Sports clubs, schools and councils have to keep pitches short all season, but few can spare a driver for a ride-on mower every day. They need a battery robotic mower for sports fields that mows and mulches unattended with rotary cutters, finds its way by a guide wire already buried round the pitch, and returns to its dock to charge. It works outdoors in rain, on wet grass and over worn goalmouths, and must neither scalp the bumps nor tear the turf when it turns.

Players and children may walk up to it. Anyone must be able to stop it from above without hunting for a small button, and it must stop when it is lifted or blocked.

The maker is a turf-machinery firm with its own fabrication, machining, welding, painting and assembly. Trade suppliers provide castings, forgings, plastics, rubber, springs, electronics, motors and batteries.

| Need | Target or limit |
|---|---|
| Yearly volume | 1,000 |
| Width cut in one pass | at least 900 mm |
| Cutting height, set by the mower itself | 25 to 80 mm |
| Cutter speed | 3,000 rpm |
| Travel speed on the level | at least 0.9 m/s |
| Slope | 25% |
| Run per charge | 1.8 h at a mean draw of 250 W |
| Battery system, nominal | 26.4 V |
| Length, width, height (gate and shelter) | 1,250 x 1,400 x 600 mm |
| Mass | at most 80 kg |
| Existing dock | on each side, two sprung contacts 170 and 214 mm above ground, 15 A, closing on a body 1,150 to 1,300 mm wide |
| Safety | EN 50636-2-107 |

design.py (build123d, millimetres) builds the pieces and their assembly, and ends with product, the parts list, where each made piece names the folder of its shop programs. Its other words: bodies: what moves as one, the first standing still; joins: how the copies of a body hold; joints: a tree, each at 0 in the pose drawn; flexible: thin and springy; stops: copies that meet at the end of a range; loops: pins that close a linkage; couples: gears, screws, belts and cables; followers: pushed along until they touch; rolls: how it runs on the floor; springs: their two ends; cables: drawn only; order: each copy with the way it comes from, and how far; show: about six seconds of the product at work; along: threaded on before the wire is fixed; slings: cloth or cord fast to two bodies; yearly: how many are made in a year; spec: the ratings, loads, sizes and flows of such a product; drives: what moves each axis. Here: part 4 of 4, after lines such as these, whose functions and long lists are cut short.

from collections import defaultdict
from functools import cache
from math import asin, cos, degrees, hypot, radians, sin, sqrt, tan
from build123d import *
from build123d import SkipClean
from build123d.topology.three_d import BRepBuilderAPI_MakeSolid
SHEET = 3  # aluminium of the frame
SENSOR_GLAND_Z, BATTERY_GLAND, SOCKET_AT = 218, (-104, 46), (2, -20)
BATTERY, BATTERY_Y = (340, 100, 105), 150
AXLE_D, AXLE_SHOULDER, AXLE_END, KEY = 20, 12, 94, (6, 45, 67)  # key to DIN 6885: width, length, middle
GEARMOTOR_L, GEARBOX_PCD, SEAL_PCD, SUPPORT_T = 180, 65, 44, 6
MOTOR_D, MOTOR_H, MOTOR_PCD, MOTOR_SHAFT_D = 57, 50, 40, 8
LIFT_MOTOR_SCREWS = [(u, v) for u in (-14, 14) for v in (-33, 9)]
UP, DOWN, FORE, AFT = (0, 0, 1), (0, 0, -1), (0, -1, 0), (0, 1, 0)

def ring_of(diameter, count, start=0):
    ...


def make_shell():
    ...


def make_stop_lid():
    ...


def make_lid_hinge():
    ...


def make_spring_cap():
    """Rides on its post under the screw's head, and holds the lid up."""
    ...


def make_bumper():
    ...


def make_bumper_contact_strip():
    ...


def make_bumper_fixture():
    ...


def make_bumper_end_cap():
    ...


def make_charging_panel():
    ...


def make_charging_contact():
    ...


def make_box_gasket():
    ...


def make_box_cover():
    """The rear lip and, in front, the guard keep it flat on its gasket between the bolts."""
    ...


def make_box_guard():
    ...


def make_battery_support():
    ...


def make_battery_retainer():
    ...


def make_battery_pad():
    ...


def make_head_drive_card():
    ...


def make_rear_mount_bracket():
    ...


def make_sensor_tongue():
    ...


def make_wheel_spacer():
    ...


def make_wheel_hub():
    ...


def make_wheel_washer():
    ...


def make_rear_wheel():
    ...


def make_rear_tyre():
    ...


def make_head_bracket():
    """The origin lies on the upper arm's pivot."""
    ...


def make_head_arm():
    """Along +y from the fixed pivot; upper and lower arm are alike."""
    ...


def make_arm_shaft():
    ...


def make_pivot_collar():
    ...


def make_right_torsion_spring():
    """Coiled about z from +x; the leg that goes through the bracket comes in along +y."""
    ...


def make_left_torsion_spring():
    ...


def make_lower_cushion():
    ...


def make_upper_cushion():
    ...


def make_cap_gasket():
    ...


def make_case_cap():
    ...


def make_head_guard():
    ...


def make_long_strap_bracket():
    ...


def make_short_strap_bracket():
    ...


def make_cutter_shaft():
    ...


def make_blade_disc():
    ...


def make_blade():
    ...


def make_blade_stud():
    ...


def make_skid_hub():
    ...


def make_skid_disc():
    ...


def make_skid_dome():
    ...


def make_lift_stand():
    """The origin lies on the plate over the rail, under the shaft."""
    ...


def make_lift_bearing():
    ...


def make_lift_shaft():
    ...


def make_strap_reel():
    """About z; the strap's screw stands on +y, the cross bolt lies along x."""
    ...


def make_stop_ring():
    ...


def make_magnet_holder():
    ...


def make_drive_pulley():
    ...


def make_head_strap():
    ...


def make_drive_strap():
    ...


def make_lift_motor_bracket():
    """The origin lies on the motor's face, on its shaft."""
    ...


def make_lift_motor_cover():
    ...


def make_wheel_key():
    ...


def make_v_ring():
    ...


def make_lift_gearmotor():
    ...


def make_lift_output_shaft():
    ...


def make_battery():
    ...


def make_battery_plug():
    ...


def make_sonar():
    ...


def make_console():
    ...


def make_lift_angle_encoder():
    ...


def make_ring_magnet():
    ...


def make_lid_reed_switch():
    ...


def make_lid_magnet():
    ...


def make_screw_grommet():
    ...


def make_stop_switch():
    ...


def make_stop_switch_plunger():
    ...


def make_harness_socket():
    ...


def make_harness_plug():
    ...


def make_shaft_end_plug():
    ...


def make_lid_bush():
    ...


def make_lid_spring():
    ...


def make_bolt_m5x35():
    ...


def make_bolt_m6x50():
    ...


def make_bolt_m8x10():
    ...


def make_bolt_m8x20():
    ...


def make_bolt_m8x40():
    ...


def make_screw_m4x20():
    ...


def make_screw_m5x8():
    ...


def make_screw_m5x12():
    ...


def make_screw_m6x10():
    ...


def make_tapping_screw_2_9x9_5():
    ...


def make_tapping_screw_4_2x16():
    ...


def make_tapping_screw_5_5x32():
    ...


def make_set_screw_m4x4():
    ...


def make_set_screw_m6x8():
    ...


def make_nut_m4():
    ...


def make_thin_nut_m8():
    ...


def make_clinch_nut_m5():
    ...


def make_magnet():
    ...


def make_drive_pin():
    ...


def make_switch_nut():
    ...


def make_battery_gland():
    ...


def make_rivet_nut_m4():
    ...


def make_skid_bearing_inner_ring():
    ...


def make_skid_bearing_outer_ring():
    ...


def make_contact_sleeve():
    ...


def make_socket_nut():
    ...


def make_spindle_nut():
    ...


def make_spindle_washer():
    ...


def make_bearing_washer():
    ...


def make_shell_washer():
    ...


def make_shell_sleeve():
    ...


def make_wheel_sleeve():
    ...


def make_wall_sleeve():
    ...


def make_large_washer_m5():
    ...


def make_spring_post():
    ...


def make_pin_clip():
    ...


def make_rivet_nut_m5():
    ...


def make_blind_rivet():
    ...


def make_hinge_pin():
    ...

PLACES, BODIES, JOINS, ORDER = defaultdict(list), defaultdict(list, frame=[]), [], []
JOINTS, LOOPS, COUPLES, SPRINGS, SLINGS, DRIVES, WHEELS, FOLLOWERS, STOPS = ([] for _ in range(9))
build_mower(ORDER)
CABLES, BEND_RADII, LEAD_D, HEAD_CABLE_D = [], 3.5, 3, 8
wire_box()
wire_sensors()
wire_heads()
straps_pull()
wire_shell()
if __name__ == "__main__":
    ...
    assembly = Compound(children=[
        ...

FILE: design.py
        *[at * make_lower_cushion() for at in PLACES["Lower cushion"]],  # Lower cushion
        *[at * make_head_drive_card() for at in PLACES["Head drive card"]],  # Head drive card
        *[at * make_upper_cushion() for at in PLACES["Upper cushion"]],  # Upper cushion
        *[at * make_cap_gasket() for at in PLACES["Cap gasket"]],  # Cap gasket
        *[at * make_case_cap() for at in PLACES["Case cap"]],  # Case cap
        *[at * make_long_strap_bracket() for at in PLACES["Long strap bracket"]],  # Long strap bracket
        *[at * make_tapping_screw_4_2x16() for at in PLACES["Tapping screw 4.2x16"]],  # Tapping screw 4.2x16
        *[at * make_v_ring() for at in PLACES["V ring"]],  # V ring
        *[at * make_cutter_shaft() for at in PLACES["Cutter shaft"]],  # Cutter shaft
        *[at * make_drive_pin() for at in PLACES["Drive pin"]],  # Drive pin
        *[at * make_skid_hub() for at in PLACES["Skid hub"]],  # Skid hub
        *[at * make_skid_bearing_outer_ring() for at in PLACES["Skid bearing outer ring"]],  # Skid bearing outer ring
        *[at * make_skid_bearing_inner_ring() for at in PLACES["Skid bearing inner ring"]],  # Skid bearing inner ring
        *[at * make_bearing_washer() for at in PLACES["Bearing washer"]],  # Bearing washer

        *[at * make_screw_m6x10() for at in PLACES["Screw M6x10"]],  # Screw M6x10
        *[at * make_skid_disc() for at in PLACES["Skid disc"]],  # Skid disc
        *[at * make_skid_dome() for at in PLACES["Skid dome"]],  # Skid dome
        *[at * make_tapping_screw_2_9x9_5() for at in PLACES["Tapping screw 2.9x9.5"]],  # Tapping screw 2.9x9.5
        *[at * make_blade_disc() for at in PLACES["Blade disc"]],  # Blade disc
        *[at * make_blade() for at in PLACES["Blade"]],  # Blade
        *[at * make_blade_stud() for at in PLACES["Blade stud"]],  # Blade stud
        *[at * make_thin_nut_m8() for at in PLACES["Thin nut M8"]],  # Thin nut M8
        *[at * make_spindle_washer() for at in PLACES["Spindle washer"]],  # Spindle washer
        *[at * make_spindle_nut() for at in PLACES["Spindle nut"]],  # Spindle nut
        *[at * make_set_screw_m4x4() for at in PLACES["Set screw M4x4"]],  # Set screw M4x4
        *[at * make_head_arm() for at in PLACES["Head arm"]],  # Head arm
        *[at * make_pivot_collar() for at in PLACES["Pivot collar"]],  # Pivot collar
        *[at * make_right_torsion_spring() for at in PLACES["Right torsion spring"]],  # Right torsion spring
        *[at * make_left_torsion_spring() for at in PLACES["Left torsion spring"]],  # Left torsion spring
        *[at * make_arm_shaft() for at in PLACES["Arm shaft"]],  # Arm shaft
        *[at * make_head_bracket() for at in PLACES["Head bracket"]],  # Head bracket
        *[at * make_head_guard() for at in PLACES["Head guard"]],  # Head guard
        *[at * make_short_strap_bracket() for at in PLACES["Short strap bracket"]],  # Short strap bracket
        *[at * make_lift_motor_bracket() for at in PLACES["Lift motor bracket"]],  # Lift motor bracket
        *[at * make_lift_gearmotor() for at in PLACES["Lift gearmotor"]],  # Lift gearmotor
        *[at * make_lift_output_shaft() for at in PLACES["Lift output shaft"]],  # Lift output shaft
        *[at * make_lift_motor_cover() for at in PLACES["Lift motor cover"]],  # Lift motor cover
        *[at * make_drive_pulley() for at in PLACES["Drive pulley"]],  # Drive pulley
        *[at * make_set_screw_m6x8() for at in PLACES["Set screw M6x8"]],  # Set screw M6x8
        *[at * make_lift_shaft() for at in PLACES["Lift shaft"]],  # Lift shaft
        *[at * make_strap_reel() for at in PLACES["Strap reel"]],  # Strap reel
        *[at * make_bolt_m6x50() for at in PLACES["Bolt M6x50"]],  # Bolt M6x50
        *[at * make_magnet_holder() for at in PLACES["Magnet holder"]],  # Magnet holder
        *[at * make_ring_magnet() for at in PLACES["Ring magnet"]],  # Ring magnet
        *[at * make_lift_stand() for at in PLACES["Lift stand"]],  # Lift stand
        *[at * make_lift_bearing() for at in PLACES["Lift bearing"]],  # Lift bearing
        *[at * make_stop_ring() for at in PLACES["Stop ring"]],  # Stop ring
        *[at * make_shaft_end_plug() for at in PLACES["Shaft end plug"]],  # Shaft end plug
        *[at * make_lift_angle_encoder() for at in PLACES["Lift angle encoder"]],  # Lift angle encoder
        *[at * make_drive_strap() for at in PLACES["Drive strap"]],  # Drive strap
        *[at * make_screw_m5x8() for at in PLACES["Screw M5x8"]],  # Screw M5x8
        *[at * make_head_strap() for at in PLACES["Head strap"]],  # Head strap
        *[at * make_screw_m5x12() for at in PLACES["Screw M5x12"]],  # Screw M5x12
        *[at * make_nut_m4() for at in PLACES["Nut M4"]],  # Nut M4
        *[at * make_box_cover() for at in PLACES["Box cover"]],  # Box cover
        *[at * make_battery_gland() for at in PLACES["Battery gland"]],  # Battery gland
        *[at * make_harness_socket() for at in PLACES["Harness socket"]],  # Harness socket
        *[at * make_socket_nut() for at in PLACES["Socket nut"]],  # Socket nut
        *[at * make_rear_mount_bracket() for at in PLACES["Rear mount bracket"]],  # Rear mount bracket
        *[at * make_bolt_m8x10() for at in PLACES["Bolt M8x10"]],  # Bolt M8x10
        *[at * make_box_gasket() for at in PLACES["Box gasket"]],  # Box gasket
        *[at * make_box_guard() for at in PLACES["Box guard"]],  # Box guard
        *[at * make_battery_support() for at in PLACES["Battery support"]],  # Battery support
        *[at * make_battery_pad() for at in PLACES["Battery pad"]],  # Battery pad
        *[at * make_battery() for at in PLACES["Battery"]],  # Battery
        *[at * make_battery_retainer() for at in PLACES["Battery retainer"]],  # Battery retainer
        *[at * make_battery_plug() for at in PLACES["Battery plug"]],  # Battery plug
        *[at * make_wheel_spacer() for at in PLACES["Wheel spacer"]],  # Wheel spacer
        *[at * make_wheel_key() for at in PLACES["Wheel key"]],  # Wheel key
        *[at * make_wheel_hub() for at in PLACES["Wheel hub"]],  # Wheel hub
        *[at * make_rear_wheel() for at in PLACES["Rear wheel"]],  # Rear wheel
        *[at * make_rear_tyre() for at in PLACES["Rear tyre"]],  # Rear tyre
        *[at * make_wheel_sleeve() for at in PLACES["Wheel sleeve"]],  # Wheel sleeve
        *[at * make_wheel_washer() for at in PLACES["Wheel washer"]],  # Wheel washer
        *[at * make_bolt_m8x20() for at in PLACES["Bolt M8x20"]],  # Bolt M8x20
        *[at * make_shell() for at in PLACES["Shell"]],  # Shell
        *[at * make_shell_sleeve() for at in PLACES["Shell sleeve"]],  # Shell sleeve
        *[at * make_sonar() for at in PLACES["Sonar"]],  # Sonar
        *[at * make_lid_reed_switch() for at in PLACES["Lid reed switch"]],  # Lid reed switch
        *[at * make_stop_switch() for at in PLACES["Stop switch"]],  # Stop switch
        *[at * make_stop_switch_plunger() for at in PLACES["Stop switch plunger"]],  # Stop switch plunger
        *[at * make_switch_nut() for at in PLACES["Switch nut"]],  # Switch nut
        *[at * make_rivet_nut_m5() for at in PLACES["Rivet nut M5"]],  # Rivet nut M5
        *[at * make_console() for at in PLACES["Console"]],  # Console
        *[at * make_bumper() for at in PLACES["Bumper"]],  # Bumper
        *[at * make_bumper_contact_strip() for at in PLACES["Bumper contact strip"]],  # Bumper contact strip
        *[at * make_bumper_fixture() for at in PLACES["Bumper fixture"]],  # Bumper fixture
        *[at * make_wall_sleeve() for at in PLACES["Wall sleeve"]],  # Wall sleeve
        *[at * make_large_washer_m5() for at in PLACES["Large washer M5"]],  # Large washer M5
        *[at * make_bolt_m5x35() for at in PLACES["Bolt M5x35"]],  # Bolt M5x35
        *[at * make_screw_grommet() for at in PLACES["Screw grommet"]],  # Screw grommet
        *[at * make_bumper_end_cap() for at in PLACES["Bumper end cap"]],  # Bumper end cap
        *[at * make_tapping_screw_5_5x32() for at in PLACES["Tapping screw 5.5x32"]],  # Tapping screw 5.5x32
        *[at * make_charging_panel() for at in PLACES["Charging panel"]],  # Charging panel
        *[at * make_charging_contact() for at in PLACES["Charging contact"]],  # Charging contact
        *[at * make_contact_sleeve() for at in PLACES["Contact sleeve"]],  # Contact sleeve
        *[at * make_rivet_nut_m4() for at in PLACES["Rivet nut M4"]],  # Rivet nut M4
        *[at * make_spring_post() for at in PLACES["Spring post"]],  # Spring post
        *[at * make_lid_spring() for at in PLACES["Lid spring"]],  # Lid spring
        *[at * make_spring_cap() for at in PLACES["Spring cap"]],  # Spring cap
        *[at * make_screw_m4x20() for at in PLACES["Screw M4x20"]],  # Screw M4x20
        *[at * make_stop_lid() for at in PLACES["Stop lid"]],  # Stop lid
        *[at * make_lid_magnet() for at in PLACES["Lid magnet"]],  # Lid magnet
        *[at * make_lid_bush() for at in PLACES["Lid bush"]],  # Lid bush
        *[at * make_lid_hinge() for at in PLACES["Lid hinge"]],  # Lid hinge
        *[at * make_clinch_nut_m5() for at in PLACES["Clinch nut M5"]],  # Clinch nut M5
        *[at * make_hinge_pin() for at in PLACES["Hinge pin"]],  # Hinge pin
        *[at * make_pin_clip() for at in PLACES["Pin clip"]],  # Pin clip
        *[at * make_sensor_tongue() for at in PLACES["Sensor tongue"]],  # Sensor tongue
        *[at * make_magnet() for at in PLACES["Magnet"]],  # Magnet
        *[at * make_blind_rivet() for at in PLACES["Blind rivet"]],  # Blind rivet
        *[at * make_harness_plug() for at in PLACES["Harness plug"]],  # Harness plug
        *[at * make_shell_washer() for at in PLACES["Shell washer"]],  # Shell washer
        *[at * make_bolt_m8x40() for at in PLACES["Bolt M8x40"]],  # Bolt M8x40
    ])


def made(material, finish, *names, **more):
    return {name: {"folder": name.lower().replace(" ", "_"), "material": material, "finish": finish, **more} for name in names}


def bought(name, material, finish, grams, *threads):
    return {"bought": name, "material": material, "finish": finish, "grams": grams, **({"threads": list(threads)} if threads else {})}


def thread(d, pitch, z0, z1, at=(0, 0), male=False):
    return {"male": male, "d": d, "pitch": pitch, "from": [*at, z0], "to": [*at, z1]}


GEARMOTOR = "brushless gear motor 81 mm, 24 V 170 W, 70:1 in three epicyclic stages, 43 rpm, 30 N m, Hall encoder, keyed shaft 20 mm on two ball bearings"
CUTTING_MOTOR = "brushless motor 57 mm, 24 V 50 W, 3000 rpm, 0.16 N m, Hall encoder, shaft 8 mm on ball bearings"
LIFT_MOTOR = "worm gear motor 24 V 10 rpm, 3.5 N m, 58 x 40, self-locking, suppressed, long shaft 8 mm"
CASTER_WHEEL = "apparatus wheel 100 x 36, grey TPE tread, stainless ball bearings, bore 8"
SAFETY_EDGE = "safety edge, EPDM profile 32 x 21 with contact strip and 8k2 end resistor, cut to length"
RUBBER_MOUNT = "waisted rubber buffer mount 30 x 30 M8, two tapped holes, stainless plates"
STOP_SWITCH = "sealed plunger switch M12 x 1, two NC contacts, spring return, 30 V 2 A, IP67"
MOWING = {f"blade disc {n}": 1440 for n in range(1, 6)}

product = {
    "name": "Five-head robotic lawn mower for sports fields",
    "yearly": 1000,
    "pieces": {
        **made("HDPE", "#9c9ea3 plastic", "Shell"),
        **made("HDPE", "#e5342a plastic", "Stop lid"),
        **made("HDPE", "#3a3b3d plastic", "Rear wheel"),
        **made("rubber NR", "black rubber", "Rear tyre"),
        **made("ASA", "#9c9ea3 plastic", "Charging panel"),
        **made("ASA", "#e4e4e2 plastic", "Bumper end cap"),
        **made("ASA", "#56585c plastic", "Lift motor cover"),
        **made("PA6-GF30", "#26272a plastic", "Head arm", "Motor case", "Blade disc", "Skid hub", "Caster fixture"),
        **made("acetal (POM)", "#f1efe6 plastic", "Skid dome", "Strap reel", "Lift bearing", "Slide guide", "Caster hub", "Spring cap"),
        **made("aluminium 6063-T6", "aluminium", "Side rail", "Lift shaft", "Wheel spacer"),
        **made("aluminium 6061-T6", "aluminium", "Wheel hub", "Drive pulley", "Stop ring", "Magnet holder", "Mount slide"),
        **made("aluminium 5052-H32", "aluminium", "Front plate", "Front crossbar", "Coil support", "Electrical box", "Box corner", "Box doubler", "Box cover", "Rear crossbar", "Mudflap plate", "Strap anchor", "Battery support", "Battery retainer",
               "Front mount bracket", "Rear mount bracket", "Gearmotor support", "Head bracket", "Head guard", "Case cap", "Long strap bracket", "Short strap bracket", "Skid disc", "Lift stand", "Lift motor bracket", "Bumper fixture"),
        **made("aluminium 5052-H32", "black paint", "Box guard"),
        **made("stainless steel 304", "stainless steel", "Caster axle", "Deflector", "Sealing plate", "Wheel washer", "Lid hinge", "Lid spring", "Sensor tongue", "Charging contact", "Blade stud"),
        **made("stainless steel 303", "stainless steel", "Cutter shaft", "Arm shaft"),
        **made("stainless steel 420", "stainless steel", "Blade"),
        **made("stainless spring steel 301", "stainless steel", "Caster spring", "Right torsion spring", "Left torsion spring"),
        **made("sintered stainless steel", "stainless steel", "Pivot collar"),
        **made("rubber EPDM", "black rubber", "Mudflap", "Battery pad", "Gearmotor gasket", "Motor gasket", "Cap gasket"),
        **made("foam", "#404040 foam", "Box gasket", "Lower cushion", "Upper cushion"),
        **made("fabric", "#14553a fabric", "Head strap"),
        **made("fabric", "#1c1c1c fabric", "Drive strap"),
        **made("FR4", "green", "Peripheral board", "Cutting control board", "Traction card", "Head drive card"),
        "Traction gearmotor": bought(GEARMOTOR, "steel", "black paint", 3600, *(thread(5, 0.8, -SHEET, -SHEET - 12, p) for p in ring_of(GEARBOX_PCD, 4, 45))),
        "Traction output shaft": bought(GEARMOTOR, "stainless steel", "stainless steel", 350, thread(8, 1.25, AXLE_END, AXLE_END - 19)),
        "Cutting motor": bought(CUTTING_MOTOR, "aluminium", "black paint", 400, *(thread(4, 0.7, 0, 8, p) for p in ring_of(MOTOR_PCD, 4, 45))),
        "Cutting motor rotor": bought(CUTTING_MOTOR, "stainless steel", "stainless steel", 25),
        "Lift gearmotor": bought(LIFT_MOTOR, "zinc", "zinc steel", 340, *(thread(4, 0.7, 0, -8, p) for p in LIFT_MOTOR_SCREWS)),
        "Lift output shaft": bought(LIFT_MOTOR, "stainless steel", "stainless steel", 17),
        "Battery": bought("LiFePO4 battery pack 26.4 V 19.2 Ah with BMS protection and thermistor, sealed case", "ABS", "black plastic", 5500,
                          thread(22, 1.5, BATTERY[2], BATTERY[2] + 10, (BATTERY_GLAND[0], -32), male=True)),
        "Console": bought("sealed panel computer with display and membrane keypad, 24 V 8 W, with tilt sensor, GNSS and 4G", "PC", "#34363a plastic", 650),
        "Sonar": bought("ultrasonic range sensor, 50 mm horn, snap-in, 5 V, IP67", "ASA", "#141414 plastic", 45),
        "Wire coil": bought("potted guide-wire pick-up coil 150 mH", "PA6", "#e8e6dc plastic", 70),
        "Hall sensor": bought("potted linear Hall sensor 30 x 12 x 9, 5 V", "PA6", "black plastic", 6),
        "Lift angle encoder": bought("off-axis magnetic angle encoder head 30 x 12 x 9, 5 V", "PA6", "black plastic", 6),
        "Ring magnet": bought("bonded ferrite magnet ring 46 x 36 x 5, diametral", "ferrite", "dark grey", 12),
        "Stop switch": bought(STOP_SWITCH, "stainless steel", "stainless steel", 20, thread(12, 1, -20, -38, male=True)),
        "Stop switch plunger": bought(STOP_SWITCH, "stainless steel", "stainless steel", 3),
        "Switch nut": bought("thin panel nut M12 x 1, 14 across flats, stainless, thread lock", "stainless steel", "stainless steel", 1.2, thread(12, 1, 0, 2.5)),
        "Lid reed switch": bought("snap-in reed switch 10 x 24, two channels, 1 A, closes 18 mm from its magnet", "PA6", "black plastic", 3),
        "Lid magnet": bought("snap-in actuator magnet 10 x 12 for a reed switch, nylon case", "PA6", "black plastic", 3),
        "Main fuse holder": bought("sealed panel fuse holder M16 x 1.5 with fuse 6.3 x 32, 30 A 32 V", "PA6", "black plastic", 18, thread(16, 1.5, 0, -11, male=True)),
        "Battery plug": bought("two-pole sealed keyed cable plug 40 A with coupling nut M22", "PA6", "black plastic", 20, thread(22, 1.5, 1, 10)),
        "Battery gland": bought("nylon cable gland M20 x 1.5, IP68, seal with two holes for 4 mm cores", "PA6", "light grey plastic", 11, thread(20, 1.5, 0, -8, male=True)),
        "Screw grommet": bought("snap-in expanding nylon screw grommet for ST5.5, 10 mm hole", "PA6", "black plastic", 1.3),
        "Cable tie": bought("push-mount cable tie for a 6 mm hole, panel to 3.8 mm", "PA6", "black plastic", 0.6),
        "Sealing washer M5": bought("bonded seal M5, 5.7 x 10 x 1, stainless and nitrile", "stainless steel", "stainless steel", 0.4),
        "Sealing washer M6": bought("bonded seal M6, 6.7 x 11 x 1, stainless and nitrile", "stainless steel", "stainless steel", 0.4),
        "Board standoff": bought("self-clinching standoff M3 x 12, blind, stainless", "stainless steel", "stainless steel", 1.1, thread(3, 0.5, 12, 7)),
        "Caster pin": bought("grooved pin ISO 8740 3 x 12, stainless", "stainless steel", "stainless steel", 0.7),
        "Drive pin": bought("grooved pin ISO 8740 3 x 8, stainless", "stainless steel", "stainless steel", 0.45),
        "Rivet nut M4": bought("blind rivet nut M4, flat head, sheet 0.5-3, stainless", "stainless steel", "stainless steel", 1.4, thread(4, 0.7, -5.5, -10)),
        "Main switch": bought("two-pole toggle main switch 32 V 30 A, bush M12 x 1", "PA6", "black plastic", 40, thread(12, 1, 0, 11, male=True)),
        "Switch sealing cap": bought("sealing boot for a toggle switch with nut M12 x 1", "silicone rubber", "black rubber", 6, thread(12, 1, 0, 5)),
        "Harness socket": bought("40-pin sealed panel socket M32, 15 A power contacts", "PA6", "black plastic", 40, thread(32, 1.5, 0, -11, male=True), thread(30, 1.5, 3, 16, male=True)),
        "Harness plug": bought("40-pin sealed keyed cable plug with coupling nut M30", "PA6", "black plastic", 45, thread(30, 1.5, 4, 16)),
        "Socket nut": bought("nylon locknut M32 x 1.5", "PA6", "black plastic", 3, thread(32, 1.5, 0, 6)),
        **{f"Gland M{d}": bought(f"nylon cable gland M{d} x 1.5, IP68, {seal}", "PA6", "light grey plastic", grams, thread(d, 1.5, 0, -8, male=True))
           for d, seal, grams in ((16, "reducing seal for cables 2-6 mm", 7), (20, "for cables 6-12 mm", 11))},
        **{f"Gland nut M{d}": bought(f"nylon locknut M{d} x 1.5", "PA6", "light grey plastic", 1.5, thread(d, 1.5, 0, 5)) for d in (16, 20)},
        "Bumper": bought(SAFETY_EDGE, "rubber EPDM", "#232323 rubber", 1050),
        "Bumper contact strip": bought(SAFETY_EDGE, "TPE", "yellow plastic", 110),
        "Buffer plate": bought(RUBBER_MOUNT, "stainless steel", "stainless steel", 14, thread(8, 1.25, 0, 8)),
        "Buffer rubber": bought(RUBBER_MOUNT, "rubber CR", "black rubber", 15),
        "Caster wheel": bought(CASTER_WHEEL, "PP", "black plastic", 100),
        "Caster tyre": bought(CASTER_WHEEL, "TPE", "#8d9296 rubber", 125),
        "Caster wheel bearing": bought(CASTER_WHEEL, "stainless steel", "stainless steel", 40),
        **{f"{place} bearing {ring} ring": bought(f"sealed stainless deep-groove ball bearing {size}", "stainless steel", "stainless steel", grams)
           for place, size, masses in (("Skid", "6001-2RS, 12 x 28 x 8", (7, 15)), ("Swivel", "608-2RS, 8 x 22 x 7", (3.5, 8.5))) for ring, grams in zip(("inner", "outer"), masses)},
        "Shaft seal": bought("radial shaft seal 25 x 35 x 6, NBR", "rubber NBR", "black rubber", 6),
        "V ring": bought("V-ring seal VA-8, NBR", "rubber NBR", "black rubber", 0.4),
        "Wheel key": bought("parallel key DIN 6885 A 6 x 6 x 45, stainless", "stainless steel", "stainless steel", 12),
        "Shaft end plug": bought("end plug for tube 30 x 2", "LDPE", "black plastic", 3),
        "Lid bush": bought("flanged polymer plain bearing 6 x 8 x 7", "acetal", "#e0d8b0 plastic", 0.3),
        "Hinge pin": bought("ground stainless rod 6 h9 x 146", "stainless steel", "stainless steel", 32),
        "Spindle nut": bought("thin nut ISO 8675 M18 x 1.5, stainless, thread lock", "stainless steel", "stainless steel", 26, thread(18, 1.5, 0, 9)),
        "Spindle washer": bought("washer 19 x 34 x 3, stainless", "stainless steel", "stainless steel", 15),
        "Bearing washer": bought("washer 6.4 x 16 x 1.6, stainless", "stainless steel", "stainless steel", 2),
        "Shell washer": bought("large washer 8.4 x 28 x 2, stainless", "stainless steel", "stainless steel", 9),
        "Shell sleeve": bought("spacer sleeve 8.4 x 12 x 30, stainless", "stainless steel", "stainless steel", 14),
        "Wheel sleeve": bought("spacer sleeve 8.4 x 12 x 36, stainless", "stainless steel", "stainless steel", 16),
        "Rail sleeve": bought("spacer sleeve 6.4 x 10 x 23, stainless", "stainless steel", "stainless steel", 8),
        "Wall sleeve": bought("spacer sleeve 5.3 x 8 x 29, stainless", "stainless steel", "stainless steel", 6),
        "Contact sleeve": bought("spacer sleeve 5.3 x 8 x 24, stainless", "stainless steel", "stainless steel", 5),
        "Large washer M5": bought("large washer 5.3 x 15 x 1.2, stainless", "stainless steel", "stainless steel", 1.5),
        "Spring post": bought("spacer sleeve 4.3 x 6 x 7, stainless", "stainless steel", "stainless steel", 0.8),
        "Pin clip": {**bought("push-on retaining clip for a 6 mm shaft, stainless", "stainless spring steel", "stainless steel", 0.3), "flexible": True},
        "Rivet nut M5": bought("blind rivet nut M5, flat head, sheet 0.5-3, stainless", "stainless steel", "stainless steel", 2, thread(5, 0.8, 1, -11)),
        "Blind rivet": bought("blind rivet 4 x 8, dome, aluminium, grip 3 to 5", "aluminium AlMg3.5", "aluminium", 0.7),
        "Bolt M5x16": {"bought": "ISO4017 M5x16", "finish": "stainless steel"},
        "Bolt M5x35": {"bought": "ISO4017 M5x35 thread lock", "finish": "stainless steel"},
        "Bolt M6x16": {"bought": "ISO4017 M6x16 thread lock", "finish": "stainless steel"},
        "Bolt M6x20": {"bought": "ISO4017 M6x20 thread lock", "finish": "stainless steel"},
        "Bolt M6x40": {"bought": "ISO4017 M6x40", "finish": "stainless steel"},
        "Bolt M6x50": {"bought": "ISO4017 M6x50", "finish": "stainless steel"},
        "Bolt M8x10": {"bought": "ISO4017 M8x10 thread lock", "finish": "stainless steel"},
        "Bolt M8x20": {"bought": "ISO4017 M8x20 thread lock", "finish": "stainless steel"},
        "Bolt M8x40": {"bought": "ISO4017 M8x40", "finish": "stainless steel"},
        "Bolt M8x50": {"bought": "ISO4017 M8x50 thread lock", "finish": "stainless steel"},
        "Screw M4x8": {"bought": "ISO7380 M4x8 thread lock", "finish": "stainless steel"},
        "Screw M4x12": {"bought": "ISO7380 M4x12 thread lock", "finish": "stainless steel"},
        "Screw M4x20": {"bought": "ISO7380 M4x20 thread lock", "finish": "stainless steel"},
        "Screw M5x8": {"bought": "ISO7380 M5x8 thread lock", "finish": "stainless steel"},
        "Screw M5x12": {"bought": "ISO7380 M5x12", "finish": "stainless steel"},
        "Screw M6x10": {"bought": "ISO7380 M6x10 thread lock", "finish": "stainless steel"},
        "Screw M3x6": {"bought": "ISO7045 M3x6", "finish": "stainless steel"},
        "Screw M3x12": {"bought": "ISO7045 M3x12", "finish": "stainless steel"},
        "Screw M5x20": {"bought": "ISO4762 M5x20 thread lock", "finish": "stainless steel"},
        "Tapping screw 2.9x9.5": {"bought": "TAPPING 2.9x9.5", "finish": "stainless steel"},
        "Tapping screw 2.9x16": {"bought": "TAPPING 2.9x16", "finish": "stainless steel"},
        "Tapping screw 4.2x16": {"bought": "TAPPING 4.2x16", "finish": "stainless steel"},
        "Tapping screw 5.5x32": {"bought": "TAPPING 5.5x32", "finish": "stainless steel"},
        "Set screw M4x4": {"bought": "ISO4026 M4x4 thread lock", "finish": "stainless steel"},
        "Set screw M6x8": {"bought": "ISO4026 M6x8 thread lock", "finish": "stainless steel"},
        "Lock nut M5": {"bought": "ISO7040 M5", "finish": "stainless steel"},
        "Lock nut M6": {"bought": "ISO7040 M6", "finish": "stainless steel"},
        "Lock nut M8": {"bought": "ISO7040 M8", "finish": "stainless steel"},
        "Nut M4": {"bought": "ISO4032 M4", "finish": "stainless steel"},
        "Thin nut M8": {"bought": "ISO4035 M8 thread lock", "finish": "stainless steel"},
        "Clinch nut M5": bought("hardened self-clinching nut M5 for stainless sheet, A286", "stainless steel", "stainless steel", 0.7, thread(5, 0.8, 2, -0.9)),
        "Clinch nut M6": {"bought": "CLINCH M6", "finish": "stainless steel"},
        "Washer M8": {"bought": "ISO7089 M8", "finish": "stainless steel"},
        "Clinch stud M6": {"bought": "STUD M6x16", "finish": "stainless steel"},
        "Pivot insert": {"bought": "INSERT M6x10"},
        "Magnet": {"bought": "MAGNET 10x3"},
    },
    "bodies": dict(BODIES),
    "joins": JOINS,  # clinch nuts, studs and standoffs lock in the sheet that flows round them; they stand as pressed
    "joints": JOINTS,
    "loops": LOOPS,
    "couples": COUPLES,
    "springs": SPRINGS,
    "slings": SLINGS,
    "followers": FOLLOWERS,
    "stops": STOPS,
    "drives": DRIVES,
    "rolls": {"along": list(FORE), "wheels": WHEELS},
    # Rails. Battery, 26.4 V, 30 A at most, with its own BMS: two cores of 4 mm2, the red through the 30 A main fuse and the main switch, to the peripheral board, which gives
    #   DRIVE, 26.4 V, 22 A at peak, by relay K1: a 15 A fuse and 2 x 1.5 mm2 to each traction card, and a 5 A fuse to the lift bridge;
    #   CUT, 26.4 V, 13 A, by relay K2: 2 x 2.5 mm2 to the cutting control board, which has a 5 A fuse for each head;
    #   six rails on 2 A fuses: three 5 V 1 A converters (logic, sensors, sonars), the console, the stop loop, and the traction cards' logic.
    #   The logic rail also feeds the charge relay's coil; two diodes supply it from the battery or from the charging contacts, so that the dock revives a battery whose BMS has cut off.
    #   The controller keeps the sum within 30 A. Twin and multicore leads are each drawn as one round cable
    # Stop: pressing the lid opens the stop switch, lifting it the reed switch. Their second channels tell the controller, which brakes all motors; their first
    #   channels feed the coils of K1 and K2, which a capacitor holds for that second and a half; then all eight motors are cut off.
    #   The traction cards stay awake and short their motors, which brakes the wheels on a slope; with the main switch off the mower can be pushed.
    # Wheel motors, 7 A, 11 A at peak: each has its traction card, a phase cable and a Hall cable.
    # Cutting motors, 2.6 A, 4 A at peak: each has its head drive card, with phase and Hall leads in the case, and a green cable of 4 x 0.75 mm2 (supply and bus).
    # Lift motor, 2 A at most: the DRV8871 on the peripheral board; its worm holds the heads.
    # Lift angle encoder and four mount sensors (three cores each) and guide-wire coil (two cores): through an M16 gland to a plug on the peripheral board.
    # Five sonars, bumper strip, both lid switches, console and the four charging contacts (15 A, 2.5 mm2, by relay K3): the shell harness and its 40-pin connector.
    #   From there the charging lead's plus core passes the main switch's second pole before it reaches the peripheral board.
    "cables": CABLES,
    "order": ORDER,
    "show": [
        {"move": {"cutting height": 250}, "seconds": 1.2},
        {"move": {"cutting height": 0, **MOWING}, "seconds": 1.2},
        {"move": {"roll": 900, **{joint: 3 * turn for joint, turn in MOWING.items()}}, "seconds": 2.4, "steady": True},
        {"move": {"stop lid": -1.5}, "seconds": 0.3},
        {"move": {"stop lid": 95}, "seconds": 0.8},
        {"move": {"stop lid": 0}, "seconds": 0.6},
    ],
    "spec": {"size": [1270, 1110, 510], "grams": 71900, "volts": 26.4, "watts": 250, "run_hours": 1.8, "use": "outdoor", "rpm": 3000},
}
